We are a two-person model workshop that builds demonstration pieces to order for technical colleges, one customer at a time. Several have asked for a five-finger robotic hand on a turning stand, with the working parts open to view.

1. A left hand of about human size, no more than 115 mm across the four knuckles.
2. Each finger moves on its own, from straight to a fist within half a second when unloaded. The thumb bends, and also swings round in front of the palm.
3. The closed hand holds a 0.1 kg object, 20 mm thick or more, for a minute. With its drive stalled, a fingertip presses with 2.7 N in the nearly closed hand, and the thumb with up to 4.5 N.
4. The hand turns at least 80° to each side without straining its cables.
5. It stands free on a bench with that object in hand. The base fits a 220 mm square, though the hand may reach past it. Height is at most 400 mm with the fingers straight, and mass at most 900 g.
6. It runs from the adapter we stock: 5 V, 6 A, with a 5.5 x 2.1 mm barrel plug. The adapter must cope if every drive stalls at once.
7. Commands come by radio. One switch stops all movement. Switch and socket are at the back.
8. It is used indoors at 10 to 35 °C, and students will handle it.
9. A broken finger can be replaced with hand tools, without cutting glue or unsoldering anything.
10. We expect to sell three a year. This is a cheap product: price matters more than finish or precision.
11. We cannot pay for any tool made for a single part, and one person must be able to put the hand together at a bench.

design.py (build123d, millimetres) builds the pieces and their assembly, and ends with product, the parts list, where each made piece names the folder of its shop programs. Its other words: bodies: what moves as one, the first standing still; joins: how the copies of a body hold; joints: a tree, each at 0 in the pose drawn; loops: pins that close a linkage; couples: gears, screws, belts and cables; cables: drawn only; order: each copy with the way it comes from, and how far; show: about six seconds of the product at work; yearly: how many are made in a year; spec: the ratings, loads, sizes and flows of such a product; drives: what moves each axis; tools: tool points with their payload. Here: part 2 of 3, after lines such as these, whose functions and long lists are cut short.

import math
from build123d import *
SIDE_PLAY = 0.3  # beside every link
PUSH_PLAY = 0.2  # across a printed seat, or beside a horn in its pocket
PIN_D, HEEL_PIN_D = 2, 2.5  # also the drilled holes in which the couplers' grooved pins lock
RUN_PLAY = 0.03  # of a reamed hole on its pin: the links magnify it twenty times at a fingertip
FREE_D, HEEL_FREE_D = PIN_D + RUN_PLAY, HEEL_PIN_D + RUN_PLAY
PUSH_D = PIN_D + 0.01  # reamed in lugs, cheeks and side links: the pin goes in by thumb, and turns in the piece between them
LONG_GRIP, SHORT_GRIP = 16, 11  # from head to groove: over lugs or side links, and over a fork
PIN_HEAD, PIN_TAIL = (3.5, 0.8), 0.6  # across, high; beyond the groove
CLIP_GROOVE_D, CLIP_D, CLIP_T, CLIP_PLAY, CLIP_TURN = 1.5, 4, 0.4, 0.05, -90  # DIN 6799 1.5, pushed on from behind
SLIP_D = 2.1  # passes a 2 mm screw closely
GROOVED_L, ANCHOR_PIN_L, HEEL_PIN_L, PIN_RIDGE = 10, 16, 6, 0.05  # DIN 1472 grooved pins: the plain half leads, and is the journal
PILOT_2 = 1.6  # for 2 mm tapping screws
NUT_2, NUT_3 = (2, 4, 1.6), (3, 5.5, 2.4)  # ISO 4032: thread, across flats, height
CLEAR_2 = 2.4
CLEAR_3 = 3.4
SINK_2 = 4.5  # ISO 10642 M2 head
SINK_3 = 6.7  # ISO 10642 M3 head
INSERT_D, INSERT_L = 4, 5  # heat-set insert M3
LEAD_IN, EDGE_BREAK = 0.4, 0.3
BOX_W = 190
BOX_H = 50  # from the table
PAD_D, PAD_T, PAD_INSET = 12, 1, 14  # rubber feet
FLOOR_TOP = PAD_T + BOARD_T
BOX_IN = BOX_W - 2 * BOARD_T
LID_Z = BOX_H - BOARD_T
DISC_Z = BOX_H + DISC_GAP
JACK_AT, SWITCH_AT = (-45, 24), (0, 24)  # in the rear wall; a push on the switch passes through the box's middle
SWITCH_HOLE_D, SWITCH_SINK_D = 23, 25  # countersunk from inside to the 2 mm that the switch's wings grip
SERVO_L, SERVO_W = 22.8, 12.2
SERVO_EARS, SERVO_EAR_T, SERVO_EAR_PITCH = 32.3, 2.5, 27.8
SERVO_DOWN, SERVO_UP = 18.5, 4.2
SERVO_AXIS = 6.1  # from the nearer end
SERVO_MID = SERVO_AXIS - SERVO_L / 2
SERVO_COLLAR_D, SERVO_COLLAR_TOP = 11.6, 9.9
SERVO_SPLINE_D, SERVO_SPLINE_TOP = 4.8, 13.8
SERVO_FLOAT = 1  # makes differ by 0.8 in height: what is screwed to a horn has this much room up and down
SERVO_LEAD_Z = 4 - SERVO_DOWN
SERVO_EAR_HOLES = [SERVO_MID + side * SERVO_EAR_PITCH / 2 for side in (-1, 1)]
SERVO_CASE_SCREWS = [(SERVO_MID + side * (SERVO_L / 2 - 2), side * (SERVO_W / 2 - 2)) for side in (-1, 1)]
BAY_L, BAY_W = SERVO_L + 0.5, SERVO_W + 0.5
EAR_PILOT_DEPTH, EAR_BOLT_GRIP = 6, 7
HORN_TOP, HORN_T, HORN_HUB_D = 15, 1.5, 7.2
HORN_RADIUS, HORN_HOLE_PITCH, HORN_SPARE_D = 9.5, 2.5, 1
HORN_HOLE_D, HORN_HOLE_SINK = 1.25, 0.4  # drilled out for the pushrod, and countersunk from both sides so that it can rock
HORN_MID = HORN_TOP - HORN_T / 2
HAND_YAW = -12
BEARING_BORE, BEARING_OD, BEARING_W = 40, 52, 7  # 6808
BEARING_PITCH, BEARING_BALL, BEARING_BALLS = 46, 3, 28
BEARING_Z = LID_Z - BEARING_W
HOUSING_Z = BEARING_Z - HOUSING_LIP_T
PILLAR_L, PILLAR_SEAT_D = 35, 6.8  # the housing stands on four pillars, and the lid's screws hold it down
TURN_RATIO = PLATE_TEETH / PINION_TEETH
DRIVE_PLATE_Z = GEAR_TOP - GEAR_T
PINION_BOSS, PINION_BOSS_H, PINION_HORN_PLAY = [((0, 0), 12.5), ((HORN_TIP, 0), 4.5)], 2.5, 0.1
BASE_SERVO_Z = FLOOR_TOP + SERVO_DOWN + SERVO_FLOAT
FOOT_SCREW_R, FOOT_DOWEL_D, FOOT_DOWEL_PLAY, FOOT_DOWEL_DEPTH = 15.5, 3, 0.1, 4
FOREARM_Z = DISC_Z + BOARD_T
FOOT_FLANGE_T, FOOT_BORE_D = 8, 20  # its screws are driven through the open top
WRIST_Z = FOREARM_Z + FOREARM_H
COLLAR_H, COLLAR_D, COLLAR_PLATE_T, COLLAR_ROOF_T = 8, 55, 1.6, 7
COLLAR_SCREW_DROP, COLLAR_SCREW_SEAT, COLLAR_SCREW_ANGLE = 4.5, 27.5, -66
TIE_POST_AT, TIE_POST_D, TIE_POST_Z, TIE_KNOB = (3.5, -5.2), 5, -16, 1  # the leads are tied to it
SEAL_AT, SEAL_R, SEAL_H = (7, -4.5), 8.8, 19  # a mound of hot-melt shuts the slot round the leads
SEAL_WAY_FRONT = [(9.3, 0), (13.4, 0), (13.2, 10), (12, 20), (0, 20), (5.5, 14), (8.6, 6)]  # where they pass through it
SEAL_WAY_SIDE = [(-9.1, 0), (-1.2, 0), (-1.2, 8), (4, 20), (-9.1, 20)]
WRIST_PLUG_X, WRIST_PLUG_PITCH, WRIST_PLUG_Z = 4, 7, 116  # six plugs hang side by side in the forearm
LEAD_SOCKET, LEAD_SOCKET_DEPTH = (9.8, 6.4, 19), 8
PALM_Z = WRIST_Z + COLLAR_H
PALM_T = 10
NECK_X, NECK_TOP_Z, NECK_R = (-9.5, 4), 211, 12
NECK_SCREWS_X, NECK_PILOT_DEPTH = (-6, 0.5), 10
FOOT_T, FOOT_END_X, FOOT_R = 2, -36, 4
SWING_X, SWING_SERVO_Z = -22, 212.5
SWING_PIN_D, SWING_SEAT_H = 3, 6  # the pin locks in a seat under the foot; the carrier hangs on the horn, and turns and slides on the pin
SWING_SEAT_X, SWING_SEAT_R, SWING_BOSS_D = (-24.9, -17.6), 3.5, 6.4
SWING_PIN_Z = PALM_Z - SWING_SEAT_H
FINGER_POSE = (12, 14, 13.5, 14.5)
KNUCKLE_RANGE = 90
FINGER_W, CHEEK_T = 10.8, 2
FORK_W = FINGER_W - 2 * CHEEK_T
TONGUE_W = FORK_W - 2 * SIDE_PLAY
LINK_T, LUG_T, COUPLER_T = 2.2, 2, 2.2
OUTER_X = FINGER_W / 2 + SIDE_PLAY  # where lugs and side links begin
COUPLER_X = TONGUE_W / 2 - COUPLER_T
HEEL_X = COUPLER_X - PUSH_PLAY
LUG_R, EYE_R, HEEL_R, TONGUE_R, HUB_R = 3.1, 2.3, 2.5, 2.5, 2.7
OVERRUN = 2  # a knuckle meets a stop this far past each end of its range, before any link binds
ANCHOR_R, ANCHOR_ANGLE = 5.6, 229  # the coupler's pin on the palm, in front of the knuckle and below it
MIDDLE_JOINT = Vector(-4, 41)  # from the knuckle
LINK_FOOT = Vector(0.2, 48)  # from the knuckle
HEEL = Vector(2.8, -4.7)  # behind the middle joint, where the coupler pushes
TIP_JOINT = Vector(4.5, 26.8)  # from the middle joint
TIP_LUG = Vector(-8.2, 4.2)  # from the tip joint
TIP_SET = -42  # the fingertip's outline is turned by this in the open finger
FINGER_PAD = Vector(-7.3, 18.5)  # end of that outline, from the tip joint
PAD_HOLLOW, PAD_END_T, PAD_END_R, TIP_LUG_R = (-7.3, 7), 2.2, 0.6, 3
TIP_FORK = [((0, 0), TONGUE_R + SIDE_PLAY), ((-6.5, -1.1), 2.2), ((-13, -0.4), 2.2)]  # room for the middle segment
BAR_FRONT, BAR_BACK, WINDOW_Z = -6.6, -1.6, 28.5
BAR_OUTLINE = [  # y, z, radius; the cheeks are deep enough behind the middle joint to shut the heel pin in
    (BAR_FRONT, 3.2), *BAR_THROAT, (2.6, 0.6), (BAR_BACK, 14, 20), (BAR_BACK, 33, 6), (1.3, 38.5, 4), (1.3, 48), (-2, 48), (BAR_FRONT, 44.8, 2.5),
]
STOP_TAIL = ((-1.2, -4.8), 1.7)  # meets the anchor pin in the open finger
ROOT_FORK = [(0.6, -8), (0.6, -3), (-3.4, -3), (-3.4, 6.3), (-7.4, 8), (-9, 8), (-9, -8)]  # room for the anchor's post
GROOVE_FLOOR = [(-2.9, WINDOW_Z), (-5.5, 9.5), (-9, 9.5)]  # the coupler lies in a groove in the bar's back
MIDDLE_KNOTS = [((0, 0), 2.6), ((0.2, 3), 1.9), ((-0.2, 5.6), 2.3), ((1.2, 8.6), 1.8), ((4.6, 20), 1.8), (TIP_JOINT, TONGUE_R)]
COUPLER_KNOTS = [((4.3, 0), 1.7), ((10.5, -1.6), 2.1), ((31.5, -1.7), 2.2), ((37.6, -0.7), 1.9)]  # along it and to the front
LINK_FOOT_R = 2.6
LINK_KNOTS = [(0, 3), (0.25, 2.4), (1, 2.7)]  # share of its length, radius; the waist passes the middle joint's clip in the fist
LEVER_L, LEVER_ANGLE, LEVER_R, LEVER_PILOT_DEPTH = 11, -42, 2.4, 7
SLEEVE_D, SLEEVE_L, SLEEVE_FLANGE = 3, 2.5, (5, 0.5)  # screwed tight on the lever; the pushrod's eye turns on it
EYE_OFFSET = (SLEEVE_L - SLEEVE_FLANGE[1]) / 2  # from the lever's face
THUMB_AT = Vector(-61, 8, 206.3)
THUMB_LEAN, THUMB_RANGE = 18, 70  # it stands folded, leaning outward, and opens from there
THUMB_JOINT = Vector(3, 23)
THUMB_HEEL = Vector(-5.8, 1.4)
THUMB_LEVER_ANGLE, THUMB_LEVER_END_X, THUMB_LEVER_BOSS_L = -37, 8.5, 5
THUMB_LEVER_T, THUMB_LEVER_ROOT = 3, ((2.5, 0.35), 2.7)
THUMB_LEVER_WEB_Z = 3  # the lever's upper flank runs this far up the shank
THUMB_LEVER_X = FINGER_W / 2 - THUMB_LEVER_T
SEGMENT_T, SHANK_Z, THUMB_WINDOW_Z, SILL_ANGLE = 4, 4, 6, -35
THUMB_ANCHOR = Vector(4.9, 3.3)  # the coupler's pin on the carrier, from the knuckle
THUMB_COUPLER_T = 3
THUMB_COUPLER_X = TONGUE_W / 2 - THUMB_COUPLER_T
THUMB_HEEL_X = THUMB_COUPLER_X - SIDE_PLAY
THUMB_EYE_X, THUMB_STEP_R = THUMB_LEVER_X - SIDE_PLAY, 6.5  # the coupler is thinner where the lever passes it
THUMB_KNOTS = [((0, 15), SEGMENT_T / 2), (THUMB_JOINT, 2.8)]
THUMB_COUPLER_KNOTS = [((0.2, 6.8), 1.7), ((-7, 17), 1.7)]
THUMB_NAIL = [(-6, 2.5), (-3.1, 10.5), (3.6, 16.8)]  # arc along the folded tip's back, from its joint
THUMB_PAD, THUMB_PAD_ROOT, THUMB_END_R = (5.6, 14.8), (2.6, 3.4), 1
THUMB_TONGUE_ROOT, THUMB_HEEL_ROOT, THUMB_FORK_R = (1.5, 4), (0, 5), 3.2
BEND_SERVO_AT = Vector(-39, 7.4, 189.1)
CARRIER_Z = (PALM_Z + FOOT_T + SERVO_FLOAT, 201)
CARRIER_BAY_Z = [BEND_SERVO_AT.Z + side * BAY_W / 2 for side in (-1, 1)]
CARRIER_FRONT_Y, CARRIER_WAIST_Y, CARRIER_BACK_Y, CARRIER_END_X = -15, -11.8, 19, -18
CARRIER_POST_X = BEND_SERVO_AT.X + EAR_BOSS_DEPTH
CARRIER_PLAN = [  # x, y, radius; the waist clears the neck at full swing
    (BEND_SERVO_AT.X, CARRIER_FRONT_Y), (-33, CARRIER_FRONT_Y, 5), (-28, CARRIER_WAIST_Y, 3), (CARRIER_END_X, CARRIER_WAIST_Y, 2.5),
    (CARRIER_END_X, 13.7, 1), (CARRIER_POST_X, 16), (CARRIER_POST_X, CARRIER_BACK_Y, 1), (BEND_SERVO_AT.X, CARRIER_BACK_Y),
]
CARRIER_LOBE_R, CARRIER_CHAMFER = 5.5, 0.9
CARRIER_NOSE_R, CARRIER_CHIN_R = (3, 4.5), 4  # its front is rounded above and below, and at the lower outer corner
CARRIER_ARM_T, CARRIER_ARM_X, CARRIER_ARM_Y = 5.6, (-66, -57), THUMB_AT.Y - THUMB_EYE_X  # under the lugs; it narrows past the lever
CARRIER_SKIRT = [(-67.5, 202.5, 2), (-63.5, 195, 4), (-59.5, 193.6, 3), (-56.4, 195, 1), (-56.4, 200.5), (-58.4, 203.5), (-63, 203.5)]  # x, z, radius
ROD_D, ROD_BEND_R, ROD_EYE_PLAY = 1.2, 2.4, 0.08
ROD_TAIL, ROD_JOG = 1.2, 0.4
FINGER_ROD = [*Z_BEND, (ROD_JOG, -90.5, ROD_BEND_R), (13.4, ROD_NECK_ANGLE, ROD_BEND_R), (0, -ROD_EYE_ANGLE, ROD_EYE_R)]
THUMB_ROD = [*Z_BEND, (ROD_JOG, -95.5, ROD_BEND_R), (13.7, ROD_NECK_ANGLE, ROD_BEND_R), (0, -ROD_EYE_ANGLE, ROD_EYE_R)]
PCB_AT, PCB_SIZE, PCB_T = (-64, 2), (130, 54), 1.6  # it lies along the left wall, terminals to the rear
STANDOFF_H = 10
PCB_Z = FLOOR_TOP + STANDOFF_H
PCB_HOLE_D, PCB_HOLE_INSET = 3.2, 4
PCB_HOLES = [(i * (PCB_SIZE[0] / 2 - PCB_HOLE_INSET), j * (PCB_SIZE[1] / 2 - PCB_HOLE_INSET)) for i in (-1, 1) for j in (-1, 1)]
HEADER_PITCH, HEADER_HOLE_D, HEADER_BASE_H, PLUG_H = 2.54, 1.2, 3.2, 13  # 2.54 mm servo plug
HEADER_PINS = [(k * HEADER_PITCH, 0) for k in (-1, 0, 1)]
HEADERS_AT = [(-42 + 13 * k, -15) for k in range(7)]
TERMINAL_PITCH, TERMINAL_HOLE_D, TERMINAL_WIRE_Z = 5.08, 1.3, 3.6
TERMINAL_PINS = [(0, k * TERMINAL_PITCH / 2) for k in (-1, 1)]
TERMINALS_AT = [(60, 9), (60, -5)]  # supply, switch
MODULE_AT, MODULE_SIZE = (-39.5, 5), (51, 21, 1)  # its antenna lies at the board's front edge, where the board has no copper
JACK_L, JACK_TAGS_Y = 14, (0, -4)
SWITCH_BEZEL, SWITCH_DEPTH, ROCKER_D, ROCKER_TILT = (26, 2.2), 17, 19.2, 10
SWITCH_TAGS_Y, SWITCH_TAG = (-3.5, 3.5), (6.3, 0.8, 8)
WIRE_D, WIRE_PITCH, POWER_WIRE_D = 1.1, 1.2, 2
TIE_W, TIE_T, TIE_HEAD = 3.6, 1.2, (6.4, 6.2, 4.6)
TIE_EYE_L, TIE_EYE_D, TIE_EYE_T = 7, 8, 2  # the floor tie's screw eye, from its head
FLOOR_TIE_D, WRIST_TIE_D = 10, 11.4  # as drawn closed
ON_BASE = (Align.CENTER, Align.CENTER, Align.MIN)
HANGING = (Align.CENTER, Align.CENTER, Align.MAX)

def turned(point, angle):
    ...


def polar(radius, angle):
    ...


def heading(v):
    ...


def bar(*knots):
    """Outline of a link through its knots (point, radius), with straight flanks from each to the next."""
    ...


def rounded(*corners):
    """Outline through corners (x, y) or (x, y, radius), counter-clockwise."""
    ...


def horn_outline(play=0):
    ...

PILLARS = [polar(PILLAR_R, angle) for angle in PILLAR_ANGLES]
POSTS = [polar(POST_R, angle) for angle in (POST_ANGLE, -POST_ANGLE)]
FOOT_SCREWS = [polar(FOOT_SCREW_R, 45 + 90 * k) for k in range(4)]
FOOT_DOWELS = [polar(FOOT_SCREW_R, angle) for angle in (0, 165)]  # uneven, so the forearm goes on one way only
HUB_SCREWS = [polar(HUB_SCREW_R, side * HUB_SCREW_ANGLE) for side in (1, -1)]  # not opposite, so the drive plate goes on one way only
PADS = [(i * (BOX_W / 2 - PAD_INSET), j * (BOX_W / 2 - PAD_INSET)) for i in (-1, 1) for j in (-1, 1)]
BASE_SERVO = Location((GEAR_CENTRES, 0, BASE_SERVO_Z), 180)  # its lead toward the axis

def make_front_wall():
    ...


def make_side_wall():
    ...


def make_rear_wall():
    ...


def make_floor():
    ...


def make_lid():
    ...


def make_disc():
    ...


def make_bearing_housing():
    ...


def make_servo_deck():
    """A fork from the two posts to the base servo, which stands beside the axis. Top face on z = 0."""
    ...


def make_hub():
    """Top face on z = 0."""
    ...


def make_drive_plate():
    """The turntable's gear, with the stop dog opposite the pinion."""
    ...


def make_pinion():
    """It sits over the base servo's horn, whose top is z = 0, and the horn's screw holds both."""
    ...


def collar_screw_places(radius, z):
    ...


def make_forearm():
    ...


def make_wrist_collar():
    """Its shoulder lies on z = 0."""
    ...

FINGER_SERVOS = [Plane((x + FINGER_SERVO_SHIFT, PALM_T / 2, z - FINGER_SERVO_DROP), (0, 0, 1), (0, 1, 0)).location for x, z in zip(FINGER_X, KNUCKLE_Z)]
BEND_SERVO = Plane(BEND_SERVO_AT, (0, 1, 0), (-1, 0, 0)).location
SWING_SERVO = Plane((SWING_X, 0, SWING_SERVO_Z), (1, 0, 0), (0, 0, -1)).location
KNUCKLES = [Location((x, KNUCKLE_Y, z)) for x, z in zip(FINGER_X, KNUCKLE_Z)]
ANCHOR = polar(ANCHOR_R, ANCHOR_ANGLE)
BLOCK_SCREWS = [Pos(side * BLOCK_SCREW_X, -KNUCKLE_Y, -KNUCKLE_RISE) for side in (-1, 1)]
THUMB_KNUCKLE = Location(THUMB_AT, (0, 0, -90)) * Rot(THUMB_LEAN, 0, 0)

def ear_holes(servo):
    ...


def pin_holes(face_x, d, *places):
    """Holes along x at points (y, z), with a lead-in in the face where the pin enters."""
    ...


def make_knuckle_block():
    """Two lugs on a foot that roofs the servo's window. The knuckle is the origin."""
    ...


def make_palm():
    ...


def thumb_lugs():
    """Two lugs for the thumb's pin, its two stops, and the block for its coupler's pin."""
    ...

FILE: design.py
def make_thumb_carrier():
    (low, high), (arm_end, arm_root), face_x = CARRIER_Z, CARRIER_ARM_X, BEND_SERVO_AT.X
    bay_y, lug_y = BEND_SERVO_AT.Y + SERVO_MID, OUTER_X + LUG_T
    shelf_z = CARRIER_BAY_Z[1]
    with BuildPart() as carrier:
        with BuildSketch(Plane.XY.offset(low)):
            add(rounded(*CARRIER_PLAN))
        extrude(amount=high - low)
        chamfer(carrier.faces().filter_by(Plane.XY).edges(), CARRIER_CHAMFER)
        with BuildSketch(Plane.YZ):
            brow_r, jaw_r = CARRIER_NOSE_R
            add(rounded((CARRIER_FRONT_Y, low, jaw_r), (2 * CARRIER_BACK_Y, low), (2 * CARRIER_BACK_Y, high), (CARRIER_FRONT_Y, high, brow_r)))
        extrude(amount=2 * face_x, mode=Mode.INTERSECT)
        with BuildSketch(Plane.XZ.offset(-CARRIER_FRONT_Y)):
            with Locations((face_x, low)):
                Rectangle(2 * CARRIER_CHIN_R, 2 * CARRIER_CHIN_R)
                with Locations((CARRIER_CHIN_R, CARRIER_CHIN_R)):
                    Circle(CARRIER_CHIN_R, mode=Mode.SUBTRACT)
        extrude(amount=CARRIER_FRONT_Y, mode=Mode.SUBTRACT)
        with BuildSketch(Plane.XY.offset(low), Plane.XY.offset(shelf_z)):  # lobes round the swing axis
            with Locations((SWING_X, 0)):
                Circle(CARRIER_LOBE_R)
        extrude(amount=CARRIER_BAY_Z[0] - low)
        with Locations((SWING_X, 0, shelf_z)):
            Cylinder(CARRIER_LOBE_R, high - shelf_z, align=ON_BASE)
        with Locations((face_x, bay_y, BEND_SERVO_AT.Z)):  # bay, open behind for the lead and below for the way in
            Box(SERVO_DOWN + SIDE_PLAY, BAY_L, BAY_W, align=(Align.MIN, Align.CENTER, Align.CENTER), mode=Mode.SUBTRACT)
            Box(SWING_X - CARRIER_LOBE_R - SIDE_PLAY - face_x, BAY_L, high - low, align=(Align.MIN, Align.CENTER, Align.MAX), mode=Mode.SUBTRACT)
        with Locations((CARRIER_POST_X, bay_y, BEND_SERVO_AT.Z)):
            Box(SERVO_DOWN, SERVO_L, BAY_W, align=(Align.MIN, Align.MIN, Align.CENTER), mode=Mode.SUBTRACT)
        with BuildSketch(Plane.XY.offset(shelf_z)):  # arm over the servo's gearbox
            front, back = THUMB_AT.Y - lug_y, THUMB_AT.Y + lug_y
            Polygon((arm_end, front), (arm_root, front), (arm_root, CARRIER_ARM_Y), (face_x, CARRIER_ARM_Y), (face_x, back), (arm_end, back), align=None)
        extrude(amount=CARRIER_ARM_T)
        with Locations(THUMB_KNUCKLE):
            add(thumb_lugs())
        with BuildSketch(Plane.XZ.offset(lug_y - THUMB_AT.Y)):  # skirt of the front lug
            add(rounded(*CARRIER_SKIRT))
        extrude(amount=-LUG_T)
        with BuildSketch(Plane.XY.offset(SWING_SERVO_Z - HORN_TOP)):  # slot that slides onto the swing horn
            with Locations((SWING_X, 0)):
                add(horn_outline(PUSH_PLAY), rotation=180)
                Rectangle(2 * CARRIER_LOBE_R, HORN_HUB_D + 2 * PUSH_PLAY, align=(Align.MIN, Align.CENTER))
        extrude(amount=high - low, mode=Mode.SUBTRACT)
        with Locations(Location((SWING_X, 0, shelf_z), (180, 0, 0))):
            CounterSinkHole(CLEAR_2 / 2, SINK_2 / 2, high - shelf_z, 90)
            Cylinder(SINK_2 / 2 + PUSH_PLAY, BAY_W, align=ON_BASE, mode=Mode.SUBTRACT)  # that screw's way up through the bay
        with Locations((SWING_X, 0, PALM_Z + SERVO_FLOAT)):  # boss that runs on the swing pin
            Cylinder(SWING_BOSS_D / 2, FOOT_T, align=ON_BASE)
            with Locations(Rot(180, 0, 0)):
                CounterSinkHole((SWING_PIN_D + RUN_PLAY) / 2, SWING_PIN_D / 2 + EDGE_BREAK, GROOVED_L, 90)
        with Locations(*ear_holes(BEND_SERVO)):
            Cylinder(PILOT_2 / 2, EAR_PILOT_DEPTH, align=HANGING, mode=Mode.SUBTRACT)
    return carrier.part


# ---------------------------------------------------------------- Digits: each piece stands as in the open finger, round its lower pin


def flanks(link):
    """The edges of a link's two outer side faces."""
    faces = link.faces().filter_by(Axis.X).group_by(Axis.X)
    return [edge for face in (*faces[0], *faces[-1]) for edge in face.edges()]


def anchor_sweep(radius, short=0):
    """Where something round on the anchor pin passes, seen from the first segment; it ends so many degrees short of each stop."""
    with BuildSketch(mode=Mode.PRIVATE) as outline:
        with BuildLine(mode=Mode.PRIVATE):
            arc = CenterArc((0, 0), ANCHOR_R, ANCHOR_ANGLE + OVERRUN - short, 2 * (short - OVERRUN) - KNUCKLE_RANGE)
        SlotArc(arc, 2 * radius)
    return outline.sketch


def make_first_segment():
    """A flat bar with a fork at each end, set in front of its hub and lever."""
    lever_end, hub = polar(LEVER_L, LEVER_ANGLE), ((0, 0), HUB_R)
    far = LEVER_L + LEVER_R
    with BuildPart() as segment:
        with BuildSketch(Plane.YZ):
            add(rounded(*BAR_OUTLINE))
            add(bar(STOP_TAIL, hub, (lever_end, LEVER_R)))
            Polygon((0, 0), STOP_TAIL[0], lever_end, align=None)
            add(bar((MIDDLE_JOINT, -BAR_FRONT + MIDDLE_JOINT.X), (LINK_FOOT, LINK_FOOT_R)))
        extrude(amount=FINGER_W / 2, both=True)
        chamfer(flanks(segment), EDGE_BREAK)
        with BuildSketch(Plane.YZ):  # the anchor pin passes here, and the two ends of its way are the knuckle's stops
            add(anchor_sweep(PIN_D / 2 + SIDE_PLAY, math.degrees(SIDE_PLAY / ANCHOR_R)))
        extrude(amount=FINGER_W / 2, both=True, mode=Mode.SUBTRACT)
        with BuildSketch(Plane.YZ):  # window, and room for the anchor's post between the lugs
            with Locations((0, WINDOW_Z)):
                Rectangle(2 * far, 2 * far, align=(Align.CENTER, Align.MIN))
            add(anchor_sweep(EYE_R + SIDE_PLAY))
            Polygon(*ROOT_FORK, align=None)
        extrude(amount=FORK_W / 2, both=True, mode=Mode.SUBTRACT)
        with BuildSketch(Plane.YZ.offset(FORK_W / 2)):  # groove for the coupler
            Polygon(ROOT_FORK[-1], *ROOT_FORK[:2], (far, far / 2), (far, WINDOW_Z), *GROOVE_FLOOR, align=None)
        extrude(amount=-COUPLER_T - 2 * SIDE_PLAY, mode=Mode.SUBTRACT)
        add(pin_holes(FINGER_W / 2, FREE_D, (0, 0), LINK_FOOT), mode=Mode.SUBTRACT)
        add(pin_holes(FINGER_W / 2, PUSH_D, MIDDLE_JOINT), mode=Mode.SUBTRACT)
        with Locations(Plane.YZ.offset(FINGER_W / 2)), Locations(lever_end):
            Hole(PILOT_2 / 2, LEVER_PILOT_DEPTH)
    return segment.part


def make_thumb_segment():
    """A flat bar with a hub, a lever and a fork."""
    lever_end = polar(LEVER_L, THUMB_LEVER_ANGLE)
    with BuildPart() as segment:
        with BuildSketch(Plane.YZ):
            add(bar(((0, 0), TONGUE_R), ((0, SHANK_Z), SEGMENT_T / 2), *THUMB_KNOTS))
        extrude(amount=FINGER_W / 2, both=True)
        chamfer(flanks(segment), EDGE_BREAK)
        with BuildSketch(Plane.YZ):  # window, its sill sloped for the coupler
            with Locations((0, THUMB_WINDOW_Z)):
                Rectangle(2 * THUMB_JOINT.Y, 2 * THUMB_JOINT.Y, rotation=SILL_ANGLE, align=(Align.CENTER, Align.MIN))
        extrude(amount=FORK_W / 2, both=True, mode=Mode.SUBTRACT)
        with BuildSketch(Plane.YZ.offset(THUMB_LEVER_X)):
            add(bar(((0, 0), SEGMENT_T / 2), THUMB_LEVER_ROOT, ((LEVER_L, 0), LEVER_R)), rotation=THUMB_LEVER_ANGLE)
            add(bar(((0, THUMB_LEVER_WEB_Z), SEGMENT_T / 2), (lever_end, LEVER_R)))
        extrude(amount=THUMB_LEVER_T)
        with BuildSketch(Plane.YZ.offset(FINGER_W / 2)):  # the lever's end reaches round the lug
            add(bar((polar(LEVER_L - THUMB_LEVER_BOSS_L, THUMB_LEVER_ANGLE), LEVER_R), (lever_end, LEVER_R)))
        extrude(amount=THUMB_LEVER_END_X - FINGER_W / 2)
        add(pin_holes(FINGER_W / 2, FREE_D, (0, 0)), mode=Mode.SUBTRACT)
        add(pin_holes(FINGER_W / 2, PUSH_D, THUMB_JOINT), mode=Mode.SUBTRACT)
        with Locations(Plane.YZ), Locations(lever_end):
            Hole(PILOT_2 / 2)
    return segment.part


def make_middle_segment():
    with BuildPart() as segment:
        with BuildSketch(Plane.YZ):  # two barrels at its root; bowed to pass the lower link pin and the fingertip's lug
            add(bar(*MIDDLE_KNOTS))
        extrude(amount=TONGUE_W / 2, both=True)
        chamfer(flanks(segment), EDGE_BREAK)
        with BuildSketch(Plane.YZ.offset(HEEL_X)):
            add(bar(((0, 0), TONGUE_R), (HEEL, HEEL_R)))
        extrude(amount=-HEEL_X - TONGUE_W / 2)
        add(pin_holes(TONGUE_W / 2, FREE_D, (0, 0), TIP_JOINT), mode=Mode.SUBTRACT)
        add(pin_holes(-TONGUE_W / 2, HEEL_PIN_D, HEEL), mode=Mode.SUBTRACT)
    return segment.part


def make_fingertip():
    lug = turned(TIP_LUG, -TIP_SET)
    with BuildSketch() as side:
        with BuildLine():
            back = Line(polar(LUG_R, 18), FINGER_PAD + (PAD_END_T, 0))
            end = Line(back @ 1, FINGER_PAD)
            pad = ThreePointArc(end @ 1, PAD_HOLLOW, lug + polar(TIP_LUG_R, 140))
            Polyline(pad @ 1, lug, (0, 0), back @ 0)
        make_face()
        fillet(side.vertices().sort_by(Axis.Y)[-2:], PAD_END_R)
        add(bar(((0, 0), LUG_R), (lug, TIP_LUG_R)))
    with BuildPart() as tip:
        with BuildSketch(Plane.YZ):
            add(side.sketch, rotation=TIP_SET)
        extrude(amount=FINGER_W / 2, both=True)
        chamfer(flanks(tip), EDGE_BREAK)
        with BuildSketch(Plane.YZ):  # fork for the middle segment, over its whole swing
            add(bar(*TIP_FORK))
            Rectangle(2 * FINGER_W, FINGER_W, align=(Align.CENTER, Align.MAX))
        extrude(amount=FORK_W / 2, both=True, mode=Mode.SUBTRACT)
        add(pin_holes(FINGER_W / 2, PUSH_D, (0, 0)), mode=Mode.SUBTRACT)
        add(pin_holes(FINGER_W / 2, FREE_D, TIP_LUG), mode=Mode.SUBTRACT)
    return tip.part


def make_thumb_tip():
    with BuildSketch() as side:  # as it stands in the folded thumb
        with BuildLine():
            nail = ThreePointArc(*THUMB_NAIL)
            Polyline(nail @ 1, THUMB_PAD, THUMB_PAD_ROOT, (0, 0), nail @ 0)
        make_face()
        fillet(side.vertices().sort_by(Axis.Y)[-2:], THUMB_END_R)
    with BuildPart() as tip:
        with BuildSketch(Plane.YZ):
            add(side.sketch, rotation=-THUMB_LEAN)
        extrude(amount=FINGER_W / 2, both=True)
        chamfer(flanks(tip), EDGE_BREAK)
        with BuildSketch(Plane.YZ):  # room for the cheeks and the coupler's eye
            add(bar(((0, 0), THUMB_FORK_R), (THUMB_HEEL, HEEL_R + SIDE_PLAY)))
        extrude(amount=FINGER_W / 2, both=True, mode=Mode.SUBTRACT)
        with BuildSketch(Plane.YZ):
            add(bar(((0, 0), TONGUE_R), (THUMB_TONGUE_ROOT, TONGUE_R)))
        extrude(amount=TONGUE_W / 2, both=True)
        with BuildSketch(Plane.YZ.offset(THUMB_HEEL_X)):
            add(bar(((0, 0), TONGUE_R), (THUMB_HEEL, HEEL_R + SIDE_PLAY), (THUMB_HEEL_ROOT, TONGUE_R)))
        extrude(amount=-THUMB_HEEL_X - TONGUE_W / 2)
        add(pin_holes(TONGUE_W / 2, FREE_D, (0, 0)), mode=Mode.SUBTRACT)
        add(pin_holes(-TONGUE_W / 2, HEEL_PIN_D, THUMB_HEEL), mode=Mode.SUBTRACT)
    return tip.part


LINK_SPAN = MIDDLE_JOINT + TIP_JOINT + TIP_LUG - LINK_FOOT
COUPLER_SPAN = MIDDLE_JOINT + HEEL - ANCHOR
THUMB_COUPLER_SPAN = THUMB_JOINT + THUMB_HEEL - THUMB_ANCHOR


def make_side_link():
    with BuildPart() as link:
        with BuildSketch(Plane.YZ):
            add(bar(*[(LINK_SPAN * share, radius) for share, radius in LINK_KNOTS]))
        extrude(amount=LINK_T / 2, both=True)
        chamfer(flanks(link), EDGE_BREAK)
        add(pin_holes(LINK_T / 2, PUSH_D, (0, 0), LINK_SPAN), mode=Mode.SUBTRACT)
    return link.part


def make_coupler():  # a strut in the groove in the first segment's back, its upper end in the window
    with BuildPart() as link:
        with BuildSketch(Plane.YZ.offset(COUPLER_X)):
            add(bar(((0, 0), EYE_R), *COUPLER_KNOTS, ((COUPLER_SPAN.length, 0), HEEL_R)), rotation=heading(COUPLER_SPAN))
        extrude(amount=COUPLER_T)
        chamfer(flanks(link), EDGE_BREAK)
        with Locations(Plane.YZ):
            Hole(FREE_D / 2)
            with Locations(COUPLER_SPAN):
                Hole(HEEL_FREE_D / 2)
    return link.part


def make_thumb_coupler():
    with BuildPart() as link:
        with BuildSketch(Plane.YZ.offset(THUMB_COUPLER_X)):
            add(bar(((0, 0), HEEL_R), *THUMB_COUPLER_KNOTS, (THUMB_COUPLER_SPAN, HEEL_R)))
        extrude(amount=THUMB_COUPLER_T)
        chamfer(flanks(link), EDGE_BREAK)
        with Locations(Plane.YZ.offset(THUMB_EYE_X)):
            Cone(THUMB_STEP_R, THUMB_STEP_R + 2 * THUMB_COUPLER_T, THUMB_COUPLER_T, align=ON_BASE, mode=Mode.SUBTRACT)
        with Locations(Plane.YZ):
            with Locations((0, 0), THUMB_COUPLER_SPAN):
                Hole(HEEL_FREE_D / 2)
    return link.part


def rod_path(bends):
    """A pushrod's centre line and the middle of its eye. The origin is where it passes through the horn, along x."""
    at, way = Vector(ROD_JOG / 2 + ROD_BEND_R, -ROD_TAIL - ROD_BEND_R), 90
    with BuildLine(mode=Mode.PRIVATE) as path:
        for straight, angle, radius in bends:
            if straight:
                at = Line(at, at + polar(straight, way)) @ 1
            centre = at + polar(radius, way + math.copysign(90, angle))
            at = ThreePointArc(at, *(centre + turned(at - centre, angle * share) for share in (0.5, 1))) @ 1
            way += angle
    return path.wire(), centre


def pushrod(bends):
    path, _ = rod_path(bends)
    with BuildPart(mode=Mode.PRIVATE) as rod:
        with BuildSketch(Plane(path @ 0, z_dir=path % 0)):
            Circle(ROD_D / 2)
        sweep(path=path)
    return rod.part


def make_finger_pushrod():
    return pushrod(FINGER_ROD)


def make_thumb_pushrod():
    return pushrod(THUMB_ROD)


# ---------------------------------------------------------------- Controller board


def make_controller_board():
    with BuildPart() as board:
        with BuildSketch():
            Rectangle(*PCB_SIZE)
        extrude(amount=PCB_T)
        with Locations(*PCB_HOLES):
            Hole(PCB_HOLE_D / 2)
        with Locations(*HEADERS_AT), Locations(*HEADER_PINS):
            Hole(HEADER_HOLE_D / 2)
        with Locations(*TERMINALS_AT), Locations(*TERMINAL_PINS):
            Hole(TERMINAL_HOLE_D / 2)
    return board.part


# ---------------------------------------------------------------- Bought parts


def make_servo_case():
    with BuildPart() as case:
        with BuildSketch(Plane.XY.offset(-SERVO_DOWN)):
            with Locations((SERVO_MID, 0)):
                RectangleRounded(SERVO_L, SERVO_W, 0.6)
        extrude(amount=SERVO_DOWN + SERVO_UP)
        with BuildSketch(Plane.XY.offset(SERVO_LEAD_Z), Plane.XY.offset(-1.5)):  # seams of floor and gear cover
            with Locations((SERVO_MID, 0)):
                Rectangle(SERVO_L, SERVO_W)
                Rectangle(SERVO_L - 0.5, SERVO_W - 0.5, mode=Mode.SUBTRACT)
        extrude(amount=0.25, mode=Mode.SUBTRACT)
        with BuildSketch():
            with Locations((SERVO_MID, 0)):
                RectangleRounded(SERVO_EARS, SERVO_W, 1)
            with Locations(*[(x, 0) for x in SERVO_EAR_HOLES]):
                Circle(SLIP_D / 2, mode=Mode.SUBTRACT)
        extrude(amount=SERVO_EAR_T)
        with BuildSketch(Plane.XY.offset(SERVO_UP)):
            Circle(SERVO_COLLAR_D / 2)
            with Locations((-6.6, 0)):
                Circle(2.8)
        extrude(amount=SERVO_COLLAR_TOP - SERVO_UP)
        with Locations((0, 0, SERVO_COLLAR_TOP)):
            Hole(SERVO_SPLINE_D / 2 + 0.05, 4)
        with Locations(*[Location((x, y, -SERVO_DOWN), (180, 0, 0)) for x, y in SERVO_CASE_SCREWS]):
            CounterBoreHole(0.6, 1.3, 1, 7)
        with Locations((SERVO_MID, 0, -SERVO_DOWN)):  # gate dimple in its floor
            Cone(1.8, 1.3, 0.4, align=ON_BASE, mode=Mode.SUBTRACT)
        with Locations((SERVO_AXIS, 0, SERVO_LEAD_Z)):  # where the lead comes out
            Box(3, 3 * WIRE_PITCH + 0.6, WIRE_D + 0.6, mode=Mode.SUBTRACT)
    return case.part


def make_servo_case_screw():
    with BuildPart() as screw:
        Cylinder(1.2, 0.9, align=ON_BASE)
        Cylinder(0.6, 5.5, align=HANGING)
        with Locations((0, 0, 0.9)), PolarLocations(0, 2, angular_range=180):
            Box(1.6, 0.4, 0.8, mode=Mode.SUBTRACT)
    return screw.part


def make_servo_output():
    with BuildPart() as output:
        with Locations((0, 0, SERVO_SPLINE_TOP)):
            Cylinder(SERVO_SPLINE_D / 2, SERVO_SPLINE_TOP - SERVO_COLLAR_TOP + 3.9, align=HANGING)  # 21-tooth spline
            Hole(1, 5)
    return output.part


def make_servo_horn():
    with BuildPart() as horn:
        with BuildSketch(Plane.XY.offset(HORN_TOP)):
            add(horn_outline())
            with Locations(*[(HORN_RADIUS + side * HORN_HOLE_PITCH, 0) for side in (-1, 1)]):
                Circle(HORN_SPARE_D / 2, mode=Mode.SUBTRACT)
        extrude(amount=-HORN_T)
        with Locations((HORN_RADIUS, 0, HORN_TOP), Location((HORN_RADIUS, 0, HORN_TOP - HORN_T), (180, 0, 0))):
            CounterSinkHole(HORN_HOLE_D / 2, HORN_HOLE_D / 2 + HORN_HOLE_SINK, HORN_T, 90)
        with Locations((0, 0, HORN_TOP)):
            Cylinder(HORN_HUB_D / 2, HORN_TOP - SERVO_COLLAR_TOP - 0.5, align=HANGING)
            Hole(SLIP_D / 2)
        with Locations((0, 0, SERVO_SPLINE_TOP)):
            Cylinder(SERVO_SPLINE_D / 2, HORN_TOP, align=HANGING, mode=Mode.SUBTRACT)
    return horn.part


def bearing_ring(bore, outside):
    with BuildPart(mode=Mode.PRIVATE) as ring:
        with BuildSketch(Plane.XZ):
            with Locations(((bore + outside) / 4, BEARING_W / 2)):
                Rectangle((outside - bore) / 2, BEARING_W)
            with Locations((BEARING_PITCH / 2, BEARING_W / 2)):
                Circle(BEARING_BALL * 0.52, mode=Mode.SUBTRACT)
        revolve(axis=Axis.Z)
    return ring.part


def make_bearing_outer_ring():
    return bearing_ring(BEARING_PITCH + BEARING_BALL * 0.6, BEARING_OD)


def make_bearing_inner_ring():
    return bearing_ring(BEARING_BORE, BEARING_PITCH - BEARING_BALL * 0.6)


def make_bearing_balls():
    with BuildPart() as balls:
        with BuildSketch(Plane.XZ):  # cage
            with Locations((BEARING_PITCH / 2, BEARING_W / 2 + BEARING_BALL * 0.2)):
                Rectangle(BEARING_BALL * 0.35, BEARING_BALL * 0.8)
        revolve(axis=Axis.Z)
        with Locations((0, 0, BEARING_W / 2)), PolarLocations(BEARING_PITCH / 2, BEARING_BALLS):
            Sphere(BEARING_BALL / 2)
    return balls.part


def make_pin(d, length):
    with BuildPart() as pin:
        Cylinder(d / 2, length, align=ON_BASE)
        chamfer(pin.edges().filter_by(GeomType.CIRCLE), d / 10)
    return pin.part


def make_grooved_pin(d, length):
    """Three grooves along its lower half, each with a ridge that bites into a drilled hole."""
    start, end = 0.05, 0.48
    with BuildPart() as pin:
        add(make_pin(d, length))
        with BuildSketch(Plane.XY.offset(start * length)):
            with PolarLocations(d * 0.4 + PIN_RIDGE, 3, start_angle=25):
                Circle(d / 10)
        extrude(amount=(end - start) * length)
        with BuildSketch(Plane.XY.offset(start * length)):
            with PolarLocations(d / 2, 3):
                Rectangle(d / 7, d / 7, rotation=45)
        extrude(amount=(end - start) * length, mode=Mode.SUBTRACT)
    return pin.part


def make_pivot_pin(grip):
    """The head bears on z = 0, and the clip's groove begins one grip below it."""
    (head_d, head_h), groove_w = PIN_HEAD, CLIP_T + CLIP_PLAY
    with BuildPart() as pin:
        Cylinder(head_d / 2, head_h, align=ON_BASE)
        fillet(pin.edges().group_by(Axis.Z)[-1], 0.75 * head_h)
        Cylinder(PIN_D / 2, grip + groove_w + PIN_TAIL, align=HANGING)
        chamfer(pin.edges().group_by(Axis.Z)[0], PIN_D / 10)
        with BuildSketch(Plane.XY.offset(-grip)):
            Circle(PIN_D)
            Circle(CLIP_GROOVE_D / 2, mode=Mode.SUBTRACT)
        extrude(amount=-groove_w, mode=Mode.SUBTRACT)
    return pin.part


def make_pin_clip():
    """DIN 6799; its mouth faces +x."""
    throat = 0.85 * CLIP_GROOVE_D
    with BuildPart() as clip:
        with BuildSketch():
            Circle(CLIP_D / 2)
            Circle(CLIP_GROOVE_D / 2, mode=Mode.SUBTRACT)
            Rectangle(CLIP_D, throat, align=(Align.MIN, Align.CENTER), mode=Mode.SUBTRACT)
        extrude(amount=CLIP_T)
    return clip.part

def make_sleeve():
    flange_d, flange_t = SLEEVE_FLANGE
    with BuildPart() as sleeve:
        Cylinder(SLEEVE_D / 2, SLEEVE_L, align=HANGING)
        Cylinder(flange_d / 2, flange_t, align=HANGING)
        Hole(SLIP_D / 2)
    return sleeve.part


def make_pan_screw(d, length, head_d, head_h, point=0):
    """ISO 7045, or with a point a tapping screw."""
    with BuildPart() as screw:
        Cylinder(head_d / 2, head_h, align=ON_BASE)
        fillet(screw.edges().group_by(Axis.Z)[-1], head_h / 2)
        Cylinder(d / 2, length - point, align=HANGING)
        if point:
            with Locations((0, 0, -length)):
                Cone(d / 10, d / 2, point, align=ON_BASE)
        with Locations((0, 0, head_h)), PolarLocations(0, 2, angular_range=180):
            Box(head_d / 2, d / 4, head_h, mode=Mode.SUBTRACT)
    return screw.part


def make_tapping_screw(d, length):
    head_d, head_h = {2: (3.8, 1.6), 2.9: (5.5, 2.4)}[d]
    return make_pan_screw(d, length, head_d, head_h, 0.8 * d)


def make_button_screw(d, length, head_d, head_h):
    with BuildPart() as screw:
        Cylinder(head_d / 2, head_h, align=ON_BASE)
        fillet(screw.edges().group_by(Axis.Z)[-1], head_h * 0.85)
        Cylinder(d / 2, length, align=HANGING)
        with BuildSketch(Plane.XY.offset(head_h)):
            RegularPolygon(d / 3, 6, major_radius=False)
        extrude(amount=-d / 2.5, mode=Mode.SUBTRACT)
    return screw.part


def make_countersunk_screw(d, length, head_d):
    with BuildPart() as screw:
        Cone(d / 2, head_d / 2, (head_d - d) / 2, align=HANGING)
        Cylinder(d / 2, length, align=HANGING)
        with BuildSketch():
            RegularPolygon(d / 3, 6, major_radius=False)
        extrude(amount=-d / 2.5, mode=Mode.SUBTRACT)
    return screw.part


def make_insert():
    with BuildPart() as insert:
        Cylinder(INSERT_D / 2, INSERT_L, align=HANGING)
        Hole(1.5)
    return insert.part


def make_nut(d, flats, height):
    with BuildPart() as nut:
        with BuildSketch():
            RegularPolygon(flats / 2, 6, major_radius=False)
            Circle(d / 2, mode=Mode.SUBTRACT)
        extrude(amount=height)
    return nut.part


def make_standoff(length):
    """M3, threaded from both ends."""
    d, flats, _ = NUT_3
    with BuildPart() as standoff:
        Cylinder(0.59 * flats, length, align=ON_BASE)
        chamfer(standoff.edges().filter_by(GeomType.CIRCLE), 0.08 * flats)
        with BuildSketch():
            RegularPolygon(flats / 2, 6, major_radius=False, rotation=30)
        extrude(amount=length, mode=Mode.INTERSECT)
        Hole(d / 2)
    return standoff.part


def make_cable_tie(bundle_d, eye=False):
    """Closed round a bundle along y. The screw eye's back faces -x."""
    r, (head_l, _, head_h) = bundle_d / 2, TIE_HEAD
    with BuildPart() as tie:
        with Locations((-r - TIE_T / 2, 0, -r - head_h / 2)):
            Box(*TIE_HEAD)
            fillet(tie.edges().filter_by(Axis.Z), head_l / 5)
            fillet(tie.faces().sort_by(Axis.Z)[0].edges(), TIE_T / 3)
            Box(2 * TIE_T, TIE_W + 0.6, head_h, mode=Mode.SUBTRACT)
            Box(TIE_T, TIE_W, head_h)  # the tail, cut flush
        with BuildSketch(Plane.XZ):
            Circle(r + TIE_T)
            Rectangle(r + TIE_T, r + TIE_T, align=(Align.MAX, Align.MAX))
            Circle(r, mode=Mode.SUBTRACT)
            Rectangle(r, r, align=(Align.MAX, Align.MAX), mode=Mode.SUBTRACT)
        extrude(amount=TIE_W / 2, both=True)
        if eye:
            with BuildSketch(Plane((-r - (TIE_T + head_l) / 2, 0, -r - head_h - TIE_EYE_L), (0, 1, 0), (1, 0, 0))):
                Circle(TIE_EYE_D / 2)
                Rectangle(TIE_W, TIE_EYE_L + 1, align=(Align.CENTER, Align.MIN))
                Circle(CLEAR_3 / 2, mode=Mode.SUBTRACT)
            extrude(amount=TIE_EYE_T)
    return tie.part


def make_lead_seal():
    """It stands on the collar's face, z = 0, against the neck."""
    with BuildPart(mode=Mode.PRIVATE) as bundle:
        for plane, outline, mode in ((Plane.XZ, SEAL_WAY_FRONT, Mode.ADD), (Plane.YZ, SEAL_WAY_SIDE, Mode.INTERSECT)):
            with BuildSketch(plane):
                Polygon(*outline, align=None)
            extrude(amount=SEAL_H, both=True, mode=mode)
    with BuildPart() as seal:
        with BuildSketch(Plane(SEAL_AT, (1, 0, 0), (0, -1, 0))):
            Ellipse(SEAL_R, SEAL_H)
            Rectangle(SEAL_R, SEAL_H, align=(Align.MIN, Align.MIN), mode=Mode.INTERSECT)
        revolve(axis=Axis(SEAL_AT, (0, 0, 1)))
        with Locations((sum(NECK_X) / 2, 0)):
            Box(NECK_X[1] - NECK_X[0], PALM_T, SEAL_H, align=ON_BASE, mode=Mode.SUBTRACT)
        add(bundle.part, mode=Mode.SUBTRACT)
    return seal.part


def make_controller_module():
    """Soldered flat on the board by the pads along its edges; the antenna is at its -x end."""
    length, _, thickness = MODULE_SIZE
    with BuildPart() as module:
        Box(*MODULE_SIZE, align=ON_BASE)
        with Locations((14 - length / 2, 0, thickness)):  # radio's shield
            Box(10, 12, 1.5, align=ON_BASE)
        with Locations((length / 2 - 2, 0, thickness)):  # USB socket
            Box(5.6, 7.6, 2.6, align=ON_BASE)
    return module.part


def make_servo_header():
    with BuildPart() as header:
        Box(7.6, 5.8, HEADER_BASE_H, align=ON_BASE)
        with Locations((0, 2.4, 0)):  # wall that keys the plug
            Box(5, 1, 11, align=ON_BASE)
        with Locations(*[(x, y, -3.2) for x, y in HEADER_PINS]):
            Cylinder(0.45, 13, align=ON_BASE)
    return header.part


def make_servo_plug():
    with BuildPart() as plug:
        with Locations((0, -0.4, 0)):
            Box(7.8, 4.6, PLUG_H, align=ON_BASE)
        with Locations(*HEADER_PINS):
            Hole(0.45, 7)
        with Locations(*[(x, y, PLUG_H) for x, y in HEADER_PINS]):
            Hole(0.8, 4)
    return plug.part


def make_lead_socket():
    """The free end of an extension lead. The floor of its shroud, on which the plug stands, is z = 0."""
    length, width, height = LEAD_SOCKET
    with BuildPart() as socket:
        with Locations((0, -0.4, LEAD_SOCKET_DEPTH)):
            Box(length, width, height, align=HANGING)
            Box(8, 4.8, LEAD_SOCKET_DEPTH, align=HANGING, mode=Mode.SUBTRACT)
        chamfer(socket.faces().sort_by(Axis.Z)[-1].inner_wires().edges(), EDGE_BREAK)
        with Locations(*HEADER_PINS):
            Cylinder(0.45, 6, align=ON_BASE)
            with Locations((0, 0, LEAD_SOCKET_DEPTH - height)):
                Hole(0.8, 4)
    return socket.part


def make_rubber_foot():
    with BuildPart() as foot:
        Cylinder(PAD_D / 2, PAD_T, align=HANGING)
        fillet(foot.edges().group_by(Axis.Z)[0], 0.95 * PAD_T)
    return foot.part


def make_terminal():
    """Two screw clamps; the wires enter from +x."""
    with BuildPart() as terminal:
        with BuildSketch(Plane.XZ):
            Polygon((-3.6, 0), (4, 0), (4, 6.4), (2.6, 10), (-3.2, 10), (-3.6, 6.4), align=None)
        extrude(amount=TERMINAL_PITCH, both=True)
        with Locations(*TERMINAL_PINS):
            Cylinder(0.5, 3.8, align=HANGING)
            with Locations((2, 0, TERMINAL_WIRE_Z)):
                Box(6, 3, 3.2, mode=Mode.SUBTRACT)
            with Locations((0, 0, 10)):
                Hole(1.9, 2)
    return terminal.part


def make_power_socket():
    """For a 5.5 x 2.1 plug; its flange lies on z = 0."""
    with BuildPart() as socket:
        Cylinder(6, JACK_L, align=HANGING)
        Cylinder(6.9, 2, align=ON_BASE)
        chamfer(socket.edges().group_by(Axis.Z)[-1], 0.5)
        with Locations((0, 0, 2)):
            Hole(3.15, 10)
        Cylinder(1, 9, align=HANGING)
        with Locations(*[(0, y, -JACK_L) for y in JACK_TAGS_Y]):
            Box(2.2, 0.4, 4.5, align=HANGING)
    return socket.part


def make_switch_body():
    """Its bezel lies on the panel at z = 0."""
    r, (bezel_d, bezel_h) = SWITCH_HOLE_D / 2 - 0.15, SWITCH_BEZEL
    with BuildPart() as body:
        Cylinder(bezel_d / 2, bezel_h, align=ON_BASE)
        fillet(body.edges().group_by(Axis.Z)[-1], bezel_h / 2)
        Cylinder(r, SWITCH_DEPTH, align=HANGING)
        with BuildSketch(Plane.XZ):  # sprung wings, as they sit behind the hole's edge
            Polygon((r - 1, -2), (r - 1, 1 - SWITCH_DEPTH), (r - 0.2, 1 - SWITCH_DEPTH), (r + 0.9, -2.9), (r + 0.15, -2), align=None)
            mirror(about=Plane.YZ)
        extrude(amount=2.5, both=True)
        Sphere(ROCKER_D / 2 + 0.2, mode=Mode.SUBTRACT)
        with Locations(*[(0, y, -SWITCH_DEPTH) for y in SWITCH_TAGS_Y]):
            Box(*SWITCH_TAG, align=HANGING)
    return body.part


def make_switch_rocker():
    with BuildPart() as rocker:
        with Locations(Rot(ROCKER_TILT, 0, 0)):
            Sphere(ROCKER_D / 2)
            with Locations((0, 0, -ROCKER_D / 4)):
                Box(ROCKER_D, ROCKER_D, ROCKER_D, align=HANGING, mode=Mode.SUBTRACT)
            for side, half in ((1, Align.MIN), (-1, Align.MAX)):
                with Locations(Location((0, 0, SWITCH_BEZEL[1] - 0.2), (side * ROCKER_TILT, 0, 0))):
                    Box(ROCKER_D, ROCKER_D, ROCKER_D, align=(Align.CENTER, half, Align.MIN), mode=Mode.SUBTRACT)
    return rocker.part


# ---------------------------------------------------------------- Linkages

HAND = Rot(0, 0, HAND_YAW)


def point(place, at=(0, 0, 0)):
    return (place * Pos(*at)).position


def way(place, direction):
    return point(place, direction) - place.position


def pivot(place, at, angle=0):
    """A frame at the point (y, z) of a digit's frame, bent by an angle."""
    return place * Location((0, at.X, at.Y), (angle, 0, 0))


def rocker_angle(centre, arm, anchor, link, side):
    """How far an arm turns about its centre so that a link from the anchor reaches its end. side: +1 behind the joint, -1 in front."""
    reach = anchor - centre
    opening = math.degrees(math.acos((arm.length**2 + reach.length**2 - link.length**2) / (2 * arm.length * reach.length)))
    return heading(reach) + side * opening - heading(arm)


def digit(knuckle, bend, anchor, joint, heel, lever_angle, lever_face):
    """Frames of the first two segments and the coupler, and the pushrod's eye, at a bend of the knuckle."""
    second = turned(joint, bend)
    angle = rocker_angle(second, heel, anchor, joint + heel - anchor, math.copysign(1, heel.X))
    lean = heading(second + turned(heel, angle) - anchor) - heading(joint + heel - anchor)
    first = pivot(knuckle, Vector(), bend)
    frames = {"first": first, "second": pivot(knuckle, second, angle), "coupler": pivot(knuckle, anchor, lean), "angle": angle}
    frames |= {"lugs": knuckle, "fork": pivot(first, joint)}
    return frames | {"heel": pivot(frames["second"], heel), "eye": pivot(first, polar(LEVER_L, lever_angle)) * Pos(lever_face + EYE_OFFSET, 0, 0)}


def thumb(knuckle, bend):
    return digit(knuckle, bend, THUMB_ANCHOR, THUMB_JOINT, THUMB_HEEL, THUMB_LEVER_ANGLE, THUMB_LEVER_END_X)


def finger(knuckle, bend):
    frames = digit(knuckle, bend, ANCHOR, MIDDLE_JOINT, HEEL, LEVER_ANGLE, FINGER_W / 2)
    joint, foot = turned(MIDDLE_JOINT, bend) + turned(TIP_JOINT, frames["angle"]), turned(LINK_FOOT, bend)
    angle = rocker_angle(joint, TIP_LUG, foot, LINK_SPAN, -1)
    lean = heading(joint + turned(TIP_LUG, angle) - foot) - heading(LINK_SPAN)
    return frames | {"tip": pivot(knuckle, joint, angle), "links": pivot(knuckle, foot, lean), "lug": pivot(knuckle, joint + turned(TIP_LUG, angle))}


def horn_angle(servo, eye, bends, side):
    """Where a servo's horn stands when its pushrod reaches the eye. side: +1 or -1, the horn's side of the servo."""
    seen = point(servo.inverse(), eye.position) - (0, 0, HORN_MID)
    flat, length = math.hypot(seen.X, seen.Y), rod_path(bends)[1].length
    return heading(seen) + side * math.degrees(math.acos((HORN_RADIUS**2 + seen.length**2 - length**2) / (2 * HORN_RADIUS * flat)))


def rod_place(horn, eye, bends):
    """The pushrod lies in the plane through the eye and the axis of the horn's hole."""
    start = point(horn, (HORN_RADIUS, 0, HORN_MID))
    along = eye.position - start
    return Plane(start, along, way(horn, (0, 0, 1)).cross(along)).location * Rot(0, 0, -heading(rod_path(bends)[1]))


def pin_place(frame, x):
    """A pin or screw whose origin lies at x of a digit's frame, its z axis along +x."""
    return frame * Location((x, 0, 0), (0, 90, 0))


fingers = [finger(HAND * knuckle, bend) for knuckle, bend in zip(KNUCKLES, FINGER_POSE)]
the_thumb = thumb(HAND * THUMB_KNUCKLE, 0)
digits = [*fingers, the_thumb]
servos = [*(HAND * servo for servo in (*FINGER_SERVOS, BEND_SERVO, SWING_SERVO)), BASE_SERVO]
ROD_DRIVES = [*4 * [(FINGER_ROD, 1)], (THUMB_ROD, -1)]
horn_angles = [*(horn_angle(servo, d["eye"], *rod) for servo, d, rod in zip(servos, digits, ROD_DRIVES)), 180, 180 - HAND_YAW * TURN_RATIO]
horns = [servo * Rot(0, 0, angle) for servo, angle in zip(servos, horn_angles)]
rods = [rod_place(horn, d["eye"], bends) for horn, d, (bends, _) in zip(horns, digits, ROD_DRIVES)]

FLIP = Rot(180, 0, 0)
PCB = Location((*PCB_AT, PCB_Z), 90)
headers = [PCB * Pos(x, y, PCB_T) for x, y in HEADERS_AT]
terminals = [PCB * Pos(x, y, PCB_T) for x, y in TERMINALS_AT]
SOCKET = Plane((JACK_AT[0], BOX_W / 2, PAD_T + JACK_AT[1]), (-1, 0, 0), (0, 1, 0)).location
SWITCH = Plane((SWITCH_AT[0], BOX_W / 2, PAD_T + SWITCH_AT[1]), (-1, 0, 0), (0, 1, 0)).location
WRIST_TIE_AT = Vector(TIE_POST_AT) + ((WRIST_TIE_D - TIE_POST_D) / 2, 0, WRIST_Z + TIE_POST_Z + TIE_KNOB + TIE_W / 2)
WRIST_TIE = HAND * Plane(WRIST_TIE_AT, (-1, 0, 0), (0, 1, 0)).location

THUMB, SWING, BASE = 5, 6, 7  # servo numbers, after the four fingers
LANES = (1, SWING, 2, 3, 4, THUMB, BASE)  # the servos as their leads lie side by side, and as their headers stand
wrist_plugs = [Pos(WRIST_PLUG_X, (lane - 2.5) * WRIST_PLUG_PITCH, WRIST_PLUG_Z) for lane in range(len(LANES) - 1)]
ear_screws = [*(ear_holes(servo)[0] for servo in servos), *(ear_holes(servo)[1] for servo in servos[:-1])]
ear_bolt = ear_holes(BASE_SERVO)[1]  # beside the notch that lets the base servo's lead through the deck
pivots = {  # each pin's frame and grip
    "Hinge pin": [(d["lugs"], LONG_GRIP) for d in digits],
    "Joint pin": [(d["fork"], SHORT_GRIP) for d in digits],
    "Tip pin": [(f["tip"], SHORT_GRIP) for f in fingers],
    "Link pin": [(f[end], LONG_GRIP) for f in fingers for end in ("links", "lug")],
}
pin_heads = {name: [pin_place(frame, grip / 2) for frame, grip in pins] for name, pins in pivots.items()}
pin_clips = {
    f"{name}-{n}": pin_place(frame, -grip / 2 - CLIP_T) * Rot(0, 0, CLIP_TURN) for name, pins in pivots.items() for n, (frame, grip) in enumerate(pins, 1)
}
eye_screws = [pin_place(d["eye"], SLEEVE_L - EYE_OFFSET) for d in digits]

if __name__ == "__main__":
    side_wall, side_link = make_side_wall(), make_side_link()
    first, middle, fingertip = make_first_segment(), make_middle_segment(), make_fingertip()
    finger_coupler, finger_rod = make_coupler(), make_finger_pushrod()
    case, case_screw, output, horn = make_servo_case(), make_servo_case_screw(), make_servo_output(), make_servo_horn()
    knuckle_block, sleeve, rubber_foot, insert = make_knuckle_block(), make_sleeve(), make_rubber_foot(), make_insert()
    long_pin, short_pin, pin_clip = make_pivot_pin(LONG_GRIP), make_pivot_pin(SHORT_GRIP), make_pin_clip()
    anchor_pin, heel_pin, dowel = (make_grooved_pin(*size) for size in ((PIN_D, ANCHOR_PIN_L), (HEEL_PIN_D, HEEL_PIN_L), (FOOT_DOWEL_D, GROOVED_L)))
    small_screw, collar_screw, neck_screw, hub_screw = (make_tapping_screw(*size) for size in ((2, 8), (2, 10), (2.9, 13), (2.9, 16)))
    horn_screw, pinion_screw, bolt = (make_pan_screw(2, length, 4, 1.6) for length in (5, 8, 12))
    board_screw, foot_screw, deck_screw = (make_pan_screw(3, length, 5.6, 2.4) for length in (6, 16, 25))
    floor_screw, lid_screw = make_countersunk_screw(3, 8, SINK_3), make_button_screw(3, 16, 5.7, 1.65)
    standoff, pillar = make_standoff(STANDOFF_H), make_standoff(PILLAR_L)
    header, plug, lead_socket, terminal = make_servo_header(), make_servo_plug(), make_lead_socket(), make_terminal()
    assembly = Compound(children=[
        Location((0, 0, PAD_T)) * make_floor(),  # Floor-1
        *[Pos(x, y, PAD_T) * rubber_foot for x, y in PADS],  # Rubber foot
        Location((0, -BOX_IN / 2, PAD_T), (90, 0, 0)) * make_front_wall(),  # Front wall-1
        Location((0, BOX_W / 2, PAD_T), (90, 0, 0)) * make_rear_wall(),  # Rear wall-1
        *[Rot(0, 0, angle) * Location((0, BOX_W / 2, PAD_T), (90, 0, 0)) * side_wall for angle in (90, -90)],  # Side wall
        Location((0, 0, LID_Z)) * make_lid(),  # Lid-1
        Location((0, 0, HOUSING_Z)) * make_bearing_housing(),  # Bearing housing-1
        Location((0, 0, BEARING_Z)) * make_bearing_outer_ring(),  # Bearing outer ring-1
        Location((0, 0, BEARING_Z)) * make_bearing_balls(),  # Bearing balls-1
        Location((0, 0, BEARING_Z)) * make_bearing_inner_ring(),  # Bearing inner ring-1
        Location((0, 0, BASE_SERVO_Z)) * make_servo_deck(),  # Servo deck-1
        horns[BASE - 1] * Pos(0, 0, HORN_TOP) * make_pinion(),  # Pinion-1
        HAND * Pos(0, 0, DRIVE_PLATE_Z) * make_drive_plate(),  # Drive plate-1
        HAND * Pos(0, 0, DISC_Z) * make_hub(),  # Hub-1
        HAND * Pos(0, 0, DISC_Z) * make_disc(),  # Disc-1
        HAND * Pos(0, 0, FOREARM_Z) * make_forearm(),  # Forearm-1
        HAND * Pos(0, 0, WRIST_Z) * make_wrist_collar(),  # Wrist collar-1
        HAND * make_palm(),  # Palm-1
        *[HAND * knuckle * knuckle_block for knuckle in KNUCKLES],  # Knuckle block
        HAND * make_thumb_carrier(),  # Thumb carrier-1
        *[f["first"] * first for f in fingers],  # First segment
        *[f["second"] * middle for f in fingers],  # Middle segment
        *[f["tip"] * fingertip for f in fingers],  # Fingertip
        *[f["coupler"] * finger_coupler for f in fingers],  # Coupler
        *[f["links"] * Pos(side * (OUTER_X + LINK_T / 2), 0, 0) * side_link for f in fingers for side in (-1, 1)],  # Side link
        *[place * finger_rod for place in rods[:4]],  # Finger pushrod
        the_thumb["first"] * make_thumb_segment(),  # Thumb segment-1
        the_thumb["second"] * make_thumb_tip(),  # Thumb tip-1
        the_thumb["coupler"] * make_thumb_coupler(),  # Thumb coupler-1
        rods[4] * make_thumb_pushrod(),  # Thumb pushrod-1
        *[place * long_pin for place in pin_heads["Hinge pin"]],  # Hinge pin
        *[place * short_pin for place in pin_heads["Joint pin"]],  # Joint pin
        *[place * short_pin for place in pin_heads["Tip pin"]],  # Tip pin
        *[place * long_pin for place in pin_heads["Link pin"]],  # Link pin
        *[place * pin_clip for place in pin_clips.values()],  # Pin clip
        *[pin_place(f["coupler"], -ANCHOR_PIN_L / 2) * anchor_pin for f in fingers],  # Anchor pin
        pin_place(the_thumb["coupler"], THUMB_EYE_X - HEEL_PIN_L) * heel_pin,  # Thumb anchor pin-1
        *[pin_place(d["heel"], -HEEL_PIN_L / 2) * heel_pin for d in digits],  # Heel pin
        *[place * sleeve for place in eye_screws],  # Eye sleeve
        *[place * small_screw for place in eye_screws],  # Eye screw
        HAND * Pos(SWING_X, 0, SWING_PIN_Z) * dowel,  # Swing pin-1
        *[servo * case for servo in servos],  # Servo case
        *[servo * Pos(x, y, 1 - SERVO_DOWN) * FLIP * case_screw for servo in servos for x, y in SERVO_CASE_SCREWS],  # Servo case screw
        *[place * output for place in horns],  # Servo output
        *[place * horn for place in horns],  # Servo horn
        *[hole * Pos(0, 0, SERVO_EAR_T) * small_screw for hole in ear_screws],  # Ear screw
        ear_bolt * Pos(0, 0, SERVO_EAR_T) * bolt,  # Ear bolt-1
        ear_bolt * Location((0, 0, -EAR_BOLT_GRIP), (180, 0, 30)) * make_nut(*NUT_2),  # Ear nut-1
        *[HAND * knuckle * place * collar_screw for knuckle in KNUCKLES for place in BLOCK_SCREWS],  # Block screw
        *[place * Pos(0, 0, HORN_TOP) * horn_screw for place in horns[:THUMB]],  # Horn screw
        horns[BASE - 1] * Pos(0, 0, HORN_TOP + PINION_BOSS_H) * pinion_screw,  # Pinion screw-1
        HAND * Pos(SWING_X, 0, CARRIER_BAY_Z[1]) * FLIP * make_countersunk_screw(2, 6, SINK_2),  # Carrier screw-1
        *[HAND * Pos(x, 0, PALM_Z - COLLAR_ROOF_T) * FLIP * neck_screw for x in NECK_SCREWS_X],  # Neck screw
        *[HAND * place * collar_screw for place in collar_screw_places(COLLAR_SCREW_SEAT, WRIST_Z - COLLAR_SCREW_DROP)],  # Collar screw
        *[HAND * Pos(p.X, p.Y, DISC_Z) * insert for p in FOOT_SCREWS],  # Foot insert
        *[Pos(p.X, p.Y, LID_Z) * insert for p in POSTS],  # Deck insert
        *[HAND * Pos(p.X, p.Y, FOREARM_Z + FOOT_FLANGE_T) * foot_screw for p in FOOT_SCREWS],  # Foot screw
        *[HAND * Pos(p.X, p.Y, FOREARM_Z + GROOVED_L / 2) * FLIP * dowel for p in FOOT_DOWELS],  # Foot dowel
        *[HAND * Pos(p.X, p.Y, DRIVE_PLATE_Z) * FLIP * hub_screw for p in HUB_SCREWS],  # Hub screw
        *[Pos(p.X, p.Y, BOX_H) * lid_screw for p in PILLARS],  # Lid screw
        *[Location((p.X, p.Y, FLOOR_TOP), 30) * pillar for p in PILLARS],  # Pillar
